Our laboratory customers heat powders and small samples in tube furnaces, for ashing, annealing and vapour deposition. We want a combustion boat of our own: an open vessel that carries the charge into the hot zone and back.

1. Volume is 1,000 a year. It is a mid-priced consumable, so cost matters, but not ahead of purity.
2. It holds at least 50 mL to the brim and a charge of up to 100 g. A melt must not leak out.
3. It slides into furnace tubes of 50 to 80 mm outside diameter. The tightest has a 44 mm bore. In that bore, leave at least 1.5 mm free on each side of the rim and at least half the cross-section open to gas.
4. Overall length is 150 mm at most, to stay in the even part of the hot zone.
5. Empty mass is 40 g at most, so that it heats up with the furnace.
6. It works at 1000 °C for runs of up to a day. Users may draw it out at 800 °C into room air.
7. It meets air, oxygen, nitrogen, argon and forming gas, and vacuum down to 0.00001 mbar. Anything that touches gas or charge is at least 99.9% pure and traps no gas.
8. Users push it in and pull it out at arm's length with the hooked rods they own, 3 to 6 mm thick. It must take a 10 N tug.
9. Some users will lift a full one level by its pulling end. It should survive that.
10. It stands upright by itself on a flat bench, empty or full.
11. The maker is a scientific glassblowing works. It has no saw or mill for glass, its grinder takes off 0.5 mm at most, and this volume won't pay for moulds.

The designer's answer:

**What the furnace and the user ask**

The tightest bore, 44 mm, sets the cross-section. The 50 mL and the 150 mm then set the length.

The forces are small. A full boat weighs about 137 g, so with a friction coefficient of 0.5 (assumed) it slides at 0.5 × 0.137 × 9.81 = 0.7 N. The 10 N tug is a jerk on a stuck boat. Lifting a full boat level is the other case: 1.3 N acting at mid-length, far from the grip.

Glass fails from surface flaws, so I allow a third of its tensile strength.

**Material: heat shock decides**

Clear fused quartz is 99.99% silica and serves at 1100 °C for long runs and 1200 °C for short ones. It expands by only 0.55 millionths per kelvin. If the skin cooled at once from 800 to 20 °C, its stress would be 72,000 MPa × 0.55×10⁻⁶ × 780 / 0.83 = 37 MPa, against a strength of 48 MPa. Alumina stands more heat, but it expands over ten times as much and is about five times as stiff. On the same measure it goes far past its strength.

Every piece is the same grade of quartz, so the joints see no difference in expansion. Hydrofluoric acid, hot phosphoric acid and molten alkalis attack quartz, and a leaflet in each box says so.

**Filling a round bore**

| Option | Result at the brief's limits | Verdict |
|---|---|---|
| Flat-bottomed box, 26 × 17.5 mm inside | Holds 50 mL, but needs five plates and eight fused seams, and slides on two of those seams | Loses |
| Half of a 36 mm tube, 2 mm wall | Needs a 129 mm body for a bare 50 mL; 146 mm long with the pulling end | Loses: only 4 mm of length to spare |
| Half of a 42 mm tube | 1.0 mm free beside the rim | Fails |
| Half of a 40 mm tube, 2 mm wall | 2.0 mm free, 50 mL from a 103 mm body | Chosen |

With the boat's two runners lying in the bore, the rim is 0.6 mm above the bore's axis. The bore's half-width there is √(22² − 0.6²) = 22.0 mm, against 20 mm for the boat.

I make the body 115 mm long. The cavity is 18 mm in radius and 111 mm long, which gives 56 mL after the rounded corners are taken off.

A bare round bottom would answer the bench only in part. The empty boat's centre of mass would lie about 11 mm below the axis of the curve, so weight would bring it back upright. But it would touch along one line, rock when nudged and tilt under a lopsided charge. That could spill a hot melt over the user's hands.

So the trough has two runners, 3 mm quartz rods 100 mm long, fused along its underside 9 mm to each side of the middle. They hold the tube 0.5 mm off the bench. With 100 g in the 37 g boat, the charge's centre must lie 9 × 137 / 100 = 12.3 mm to one side before the boat tips. One half of the cavity, filled to the brim, has its centre only 4 × 18 / 3π = 7.6 mm off. A small, heavy heap on the wall, 18 mm from the axis, would have to cling to a slope of 43°. A bench trial with the charge heaped to one side is still due before release.

**How thick the wall should be**

A 3 mm wall in the same outline holds only 49 mL and weighs about 52 g with the runners, so it fails twice. A 2 mm wall gives 16.8 cm³ of glass with the runners and the pulling end, or about 37 g.

The end wall carries the tug. As a rough upper estimate, let only its top 9.3 mm work, down to the bottom of the joint, as a simply supported strip across the 36 mm opening. The moment is 10 × 36 / 4 = 90 N·mm and the section modulus 9.3 × 2² / 6 = 6.2 mm³, so the stress is 15 MPa, under the 16 MPa allowed. A 1.5 mm wall would give 26 MPa.

**Something for the hook to find**

| Option | Why it wins or loses |
|---|---|
| Hole in the end wall | An 8 mm hole with 2 mm of glass above it drops the melt level 10 mm, and about 18 mL is left |
| Upright ring | The hook must be swung in sideways; a 16 mm ring at this height stands 3 mm over the rim |
| Level ring of bent rod | Needs forming and a closing joint |
| Level ring, a slice of tube | The hook drops in from above; no joint in the ring. Chosen |

The ring is 16 mm outside, 11 mm inside and 4 mm high. A 6 mm hook has 5 mm of play. The ring's middle is 5 mm under the rim and its axis 9 mm out from the end wall, so the boat is 115 + 9 + 8 = 132 mm long.

A tug at the far side bends the ring by 0.318 × 10 × 6.75 = 21 N·mm. With its rounded edges the section has a modulus of about 3.7 mm³, so the stress is about 6 MPa.

**The neck and its foot**

The ring stands 1 mm off the end wall, which leaves room for the flame. One dab of quartz rod bridges the gap. It forms a neck 7 mm across that laps over the ring's top and bottom and stops 0.2 mm short of the hole, so the hole stays clear. At the wall it flares by a 0.8 mm radius to 8.6 mm, so no notch is left where the neck meets the thin wall.

The foot reaches from 0.7 to 9.3 mm below the rim. The ring end's outer corner radius is 7 mm, so the flat of that wall extends 13 mm from the axis and the foot lands wholly on it.

**Opening a closed tube without a saw**

| Piece | Material | Process | What it asks of the shape |
|---|---|---|---|
| Trough, with runners | Quartz glass, 40 × 2 mm tube and 3 mm rod | Closed at both ends on the glass lathe, runners fused on by hand torch, annealed, opened with a diamond core drill, rim ground and fire-polished | A body of revolution under straight runners; inside corners of at least one wall's radius; a rim in one plane |
| Pull ring, with neck | Quartz glass, 16 × 2.5 mm tube and rod | Slice fire-polished, then fused on by hand torch with one dab of rod | Stock diameter and wall; rounded edges; flared foot |

The inside corners are 3 mm at the plain end and 5 mm at the ring end. The plain end goes in first, and its 5 mm outer radius rides over the furnace's mouth. The runners' ends are melted down to a slope, so that they ride over it too.

The runners go on before the tube is opened, while it is stiff all round. A pinhole in the half that becomes scrap lets the hot air out. Each runner is fused from one end to the other, so that no gas is shut in beneath it. If the tube rocks on a flat plate, the runners are ground by 0.3 mm at most and fire-polished.

A core drill guided in bushes makes one straight cut along each of the four walls. It leaves 0.3 to 0.45 mm on the rim, within the grinder's reach. Both rim edges end at a 0.6 mm radius, because a sharp glass edge chips.

This route is the design's weak point: each closed tube gives one boat, and the other half is scrap. A slitting saw would give two. But a 0.8 mm kerf and 0.3 mm of grinding stock would leave each half 19.3 mm high, so the height or the tube would have to change as well.

**Bought stock**

Quartz tube in two sizes, the smaller cut into 4 mm slices by the supplier, and quartz rod, with the 3 mm size for the runners cut to 100 mm. There are no fasteners, coatings or cements.

**Order of assembly**

1. Degrease, etch briefly, rinse and dry the trough and the ring slice.
2. Lay the trough in a graphite cradle with grooves for the runners, rim up.
3. Set the ring level on the cradle's peg, 1 mm from the rounder end.
4. Fire-polish the slice's edges and, in the same heat, bridge ring and wall with the dab of rod.
5. Fire-polish the joint and the rim, which the flame has touched.
6. Clean, anneal near 1150 °C, check for strain in polarised light, rinse, bag and box with the leaflet.

**Check against the brief**

| Need | Verdict |
|---|---|
| 1. 1,000 a year, mid price | Flame work from stock suits the number; price not costed, so the works must price the route, scrap half included, before release |
| 2. 50 mL, 100 g, no leak | Met: 56 mL, unbroken wall |
| 3. 1.5 mm beside the rim; half the bore open | Met with the boat lying upright: 2.0 mm; with its runners it fills 641 of 1,520 mm², so 58% is open |
| 4. 150 mm | Met: 132 mm over the ring |
| 5. 40 g | Met at the nominal 2 mm wall: about 37 g. A wall 0.2 mm over size adds about 3 g and uses up the margin, so the tube order must set a tighter upper limit |
| 6. 1000 °C for a day | Met by the material's 1100 °C long-service rating |
| 6. Drawn out at 800 °C | To be tested: 37 MPa at worst against 48 MPa, but a scratch lowers the strength and the crease beside each runner raises the stress. As 37 MPa is also over the 16 MPa I allow, the stress at the true rate of cooling in air has to be worked out first |
| 7. Gases, vacuum, purity | Met: bare quartz, 99.99%, no closed hollow |
| 8. Hooks of 3 to 6 mm, 10 N tug | Hooks met: 11 mm hole for 6 mm. Tug met at the nominal 2 mm wall: 6 MPa in the ring and 15 MPa in the end wall, against 16 MPa allowed. A 1.9 mm end wall already reaches 16 MPa, so a least thickness must be set for the flame-closed end |
| 9. Lifted level when full | To be tested: 1.3 N × 57.5 mm = 75 N·mm. On a strip of end wall as wide as the foot, 8.6 × 2² / 6 = 5.7 mm³, that is 13 MPa. The ring's two sides, 11.5 mm³ together, see 1.3 × 66.5 / 11.5 = 7.5 MPa |
| 10. Stands upright | Met by the sum: on its runners it tips only if a 100 g charge is centred more than 12.3 mm to one side, and a half-cavity filled to the brim is 7.6 mm off; the bench trial is still due |
| 11. No saw, mill or mould | Met, at the cost of half of each tube |

design.py (build123d, millimetres) builds the pieces and their assembly, and ends with product, the parts list, where each made piece names the folder of its shop programs. Its other words: bodies: what moves as one, the first standing still; joins: how the copies of a body hold; order: each copy with the way it comes from, and how far; carries: the load of its use; yearly: how many are made in a year; spec: the ratings, loads, sizes and flows of such a product.

FILE: design.py
from build123d import *


# Trough: half of a stock tube that is closed at both ends.
LENGTH = 115
TUBE_D = 40
KEEL_LIFT = 0.5  # from the bench to the tube, which stands on its runners
HEIGHT = TUBE_D / 2 + KEEL_LIFT
WALL = 2
PLAIN_END_R = 5
RING_END_R = 7
RIM_EDGE_R = 0.6  # bevelled, then fire-polished
FURNACE_BORE = 44  # the runners slide in furnace tubes of 50 to 80 mm, of which 50 x 3 is the tightest

# Runners: two stock rods fused along the trough's underside, their ends melted down to a slope.
RUNNER_D = 3
RUNNER_L = 100
RUNNER_Y = 9  # to each side of the middle, so that a lopsided charge doesn't tip the boat
RUNNER_TIP = 0.2  # height left at the ends
RAMP_L = 8
BORE_Z = RUNNER_D / 2 + (((FURNACE_BORE - RUNNER_D) / 2) ** 2 - RUNNER_Y ** 2) ** 0.5  # the bore's axis over the bench

# Pull ring: a slice of stock tube, which takes the hook of the furnace rod.
RING_D = 16
RING_WALL = 2.5
RING_H = 4
RING_EDGE_R = 0.8  # fire-polished
RING_REACH = 9  # from the end wall to the ring's axis
RING_DROP = 5  # from the rim to the middle of ring and neck
RING_X = LENGTH / 2 + RING_REACH
RING_Z = HEIGHT - RING_DROP

# Neck: the one dab of rod that fuses the ring on. It laps over the ring and flares onto the end wall.
NECK_D = 7
FLARE_R = 0.8
FLARE_D = NECK_D + 2 * FLARE_R
NECK_L = 3.3
BEAD_R = 2

MATERIAL = "quartz glass"  # clear, 99.99% silica, one grade throughout


def make_trough():
    """Origin in the middle of the rim's plane, ring end toward +x."""
    with BuildPart() as trough:
        with BuildSketch() as rim:
            Rectangle(LENGTH, TUBE_D)
            fillet(rim.vertices().group_by(Axis.X)[0], PLAIN_END_R)
            fillet(rim.vertices().group_by(Axis.X)[-1], RING_END_R)
            offset(amount=-WALL, mode=Mode.SUBTRACT)
            split(bisect_by=Plane.XZ)
        revolve(axis=Axis.X, revolution_arc=180)
        fillet(trough.faces().sort_by(Axis.Z)[-1].edges(), RIM_EDGE_R)
        with Locations((0, -RUNNER_Y, RUNNER_D / 2 - HEIGHT), (0, RUNNER_Y, RUNNER_D / 2 - HEIGHT)):
            Cylinder(RUNNER_D / 2, RUNNER_L, rotation=(0, 90, 0))
        with BuildSketch():  # the slopes at the runners' ends
            with Locations((RUNNER_L / 2 - RAMP_L, TUBE_D / 2 + RUNNER_TIP)):
                Polygon((0, RUNNER_D), (RAMP_L, 0), (RAMP_L, RUNNER_D), align=Align.MIN)
            mirror(about=Plane.YZ)
        revolve(axis=Axis.X, mode=Mode.SUBTRACT)
    return trough.part


def make_pull_ring():
    """Origin in the middle of the ring, neck toward -x."""
    with BuildPart() as ring:
        with BuildSketch(Plane.XZ):
            with Locations(((RING_D - RING_WALL) / 2, 0)):
                RectangleRounded(RING_WALL, RING_H, RING_EDGE_R)
        revolve(axis=Axis.Z)
        with BuildSketch(Plane(origin=(-RING_REACH, 0, 0))) as neck:
            Rectangle(NECK_L, NECK_D / 2, align=Align.MIN)
            fillet(neck.vertices().group_by(Axis.X)[-1].sort_by(Axis.Y)[-1], BEAD_R)
            Rectangle(FLARE_R, FLARE_D / 2, align=Align.MIN)
            with Locations((FLARE_R, FLARE_D / 2)):
                Circle(FLARE_R, mode=Mode.SUBTRACT)
        revolve(axis=Axis.X)
    return ring.part


if __name__ == "__main__":
    assembly = Compound(children=[
        Location((0, 0, HEIGHT)) * make_trough(),  # Trough-1
        Location((RING_X, 0, RING_Z)) * make_pull_ring(),  # Pull ring-1
    ])

product = {
    "name": "Quartz combustion boat",
    "yearly": 1000,
    "pieces": {
        "Trough": {"folder": "trough", "material": MATERIAL, "finish": "clear"},
        "Pull ring": {"folder": "pull_ring", "material": MATERIAL, "finish": "clear"},
    },
    "bodies": {"boat": ["Trough-1", "Pull ring-1"]},
    "joins": [["Pull ring-1", "Trough-1", "weld"]],  # fused over the neck's whole face in an oxy-hydrogen flame
    "order": [
        {"put": ["Trough-1"]},
        {"put": ["Pull ring-1"], "from": [1, 0, 0], "travel": 20},
    ],
    "carries": [{"on": ["Trough-1"], "newtons": 1}],  # a charge of 100 g
    "spec": {
        "size": [LENGTH + RING_REACH + RING_D / 2, TUBE_D, HEIGHT],
        "grams": 37,
        "range_c": [20, 1200],  # 1200 for short runs, 1100 for long service
        # Neither mate has a standard: the runners lie in the furnace's bore, the hook is loose in the ring.
        "mates": [["Trough-1", f"furnace bore {FURNACE_BORE}", [0, 0, BORE_Z], [1, 0, 0]],
                  ["Pull ring-1", "pull hook 6", [RING_X, 0, RING_Z + RING_H / 2], [0, 0, 1]]],
        "vacuum": ["Trough-1", "Pull ring-1"],  # they lie in the furnace's vacuum and seal nothing
        "mbar": 1e-5,
        "wetted": ["Trough-1", "Pull ring-1"],  # by the process gas
        "meets": ["air", "O2", "N2", "Ar", "forming gas"],
        "loads": [{"on": "Pull ring-1", "newtons": 10, "way": [1, 0, 0],  # a tug of the hook
                   "at": [RING_X + RING_D / 2 - RING_WALL, 0, RING_Z]}],
    },
}
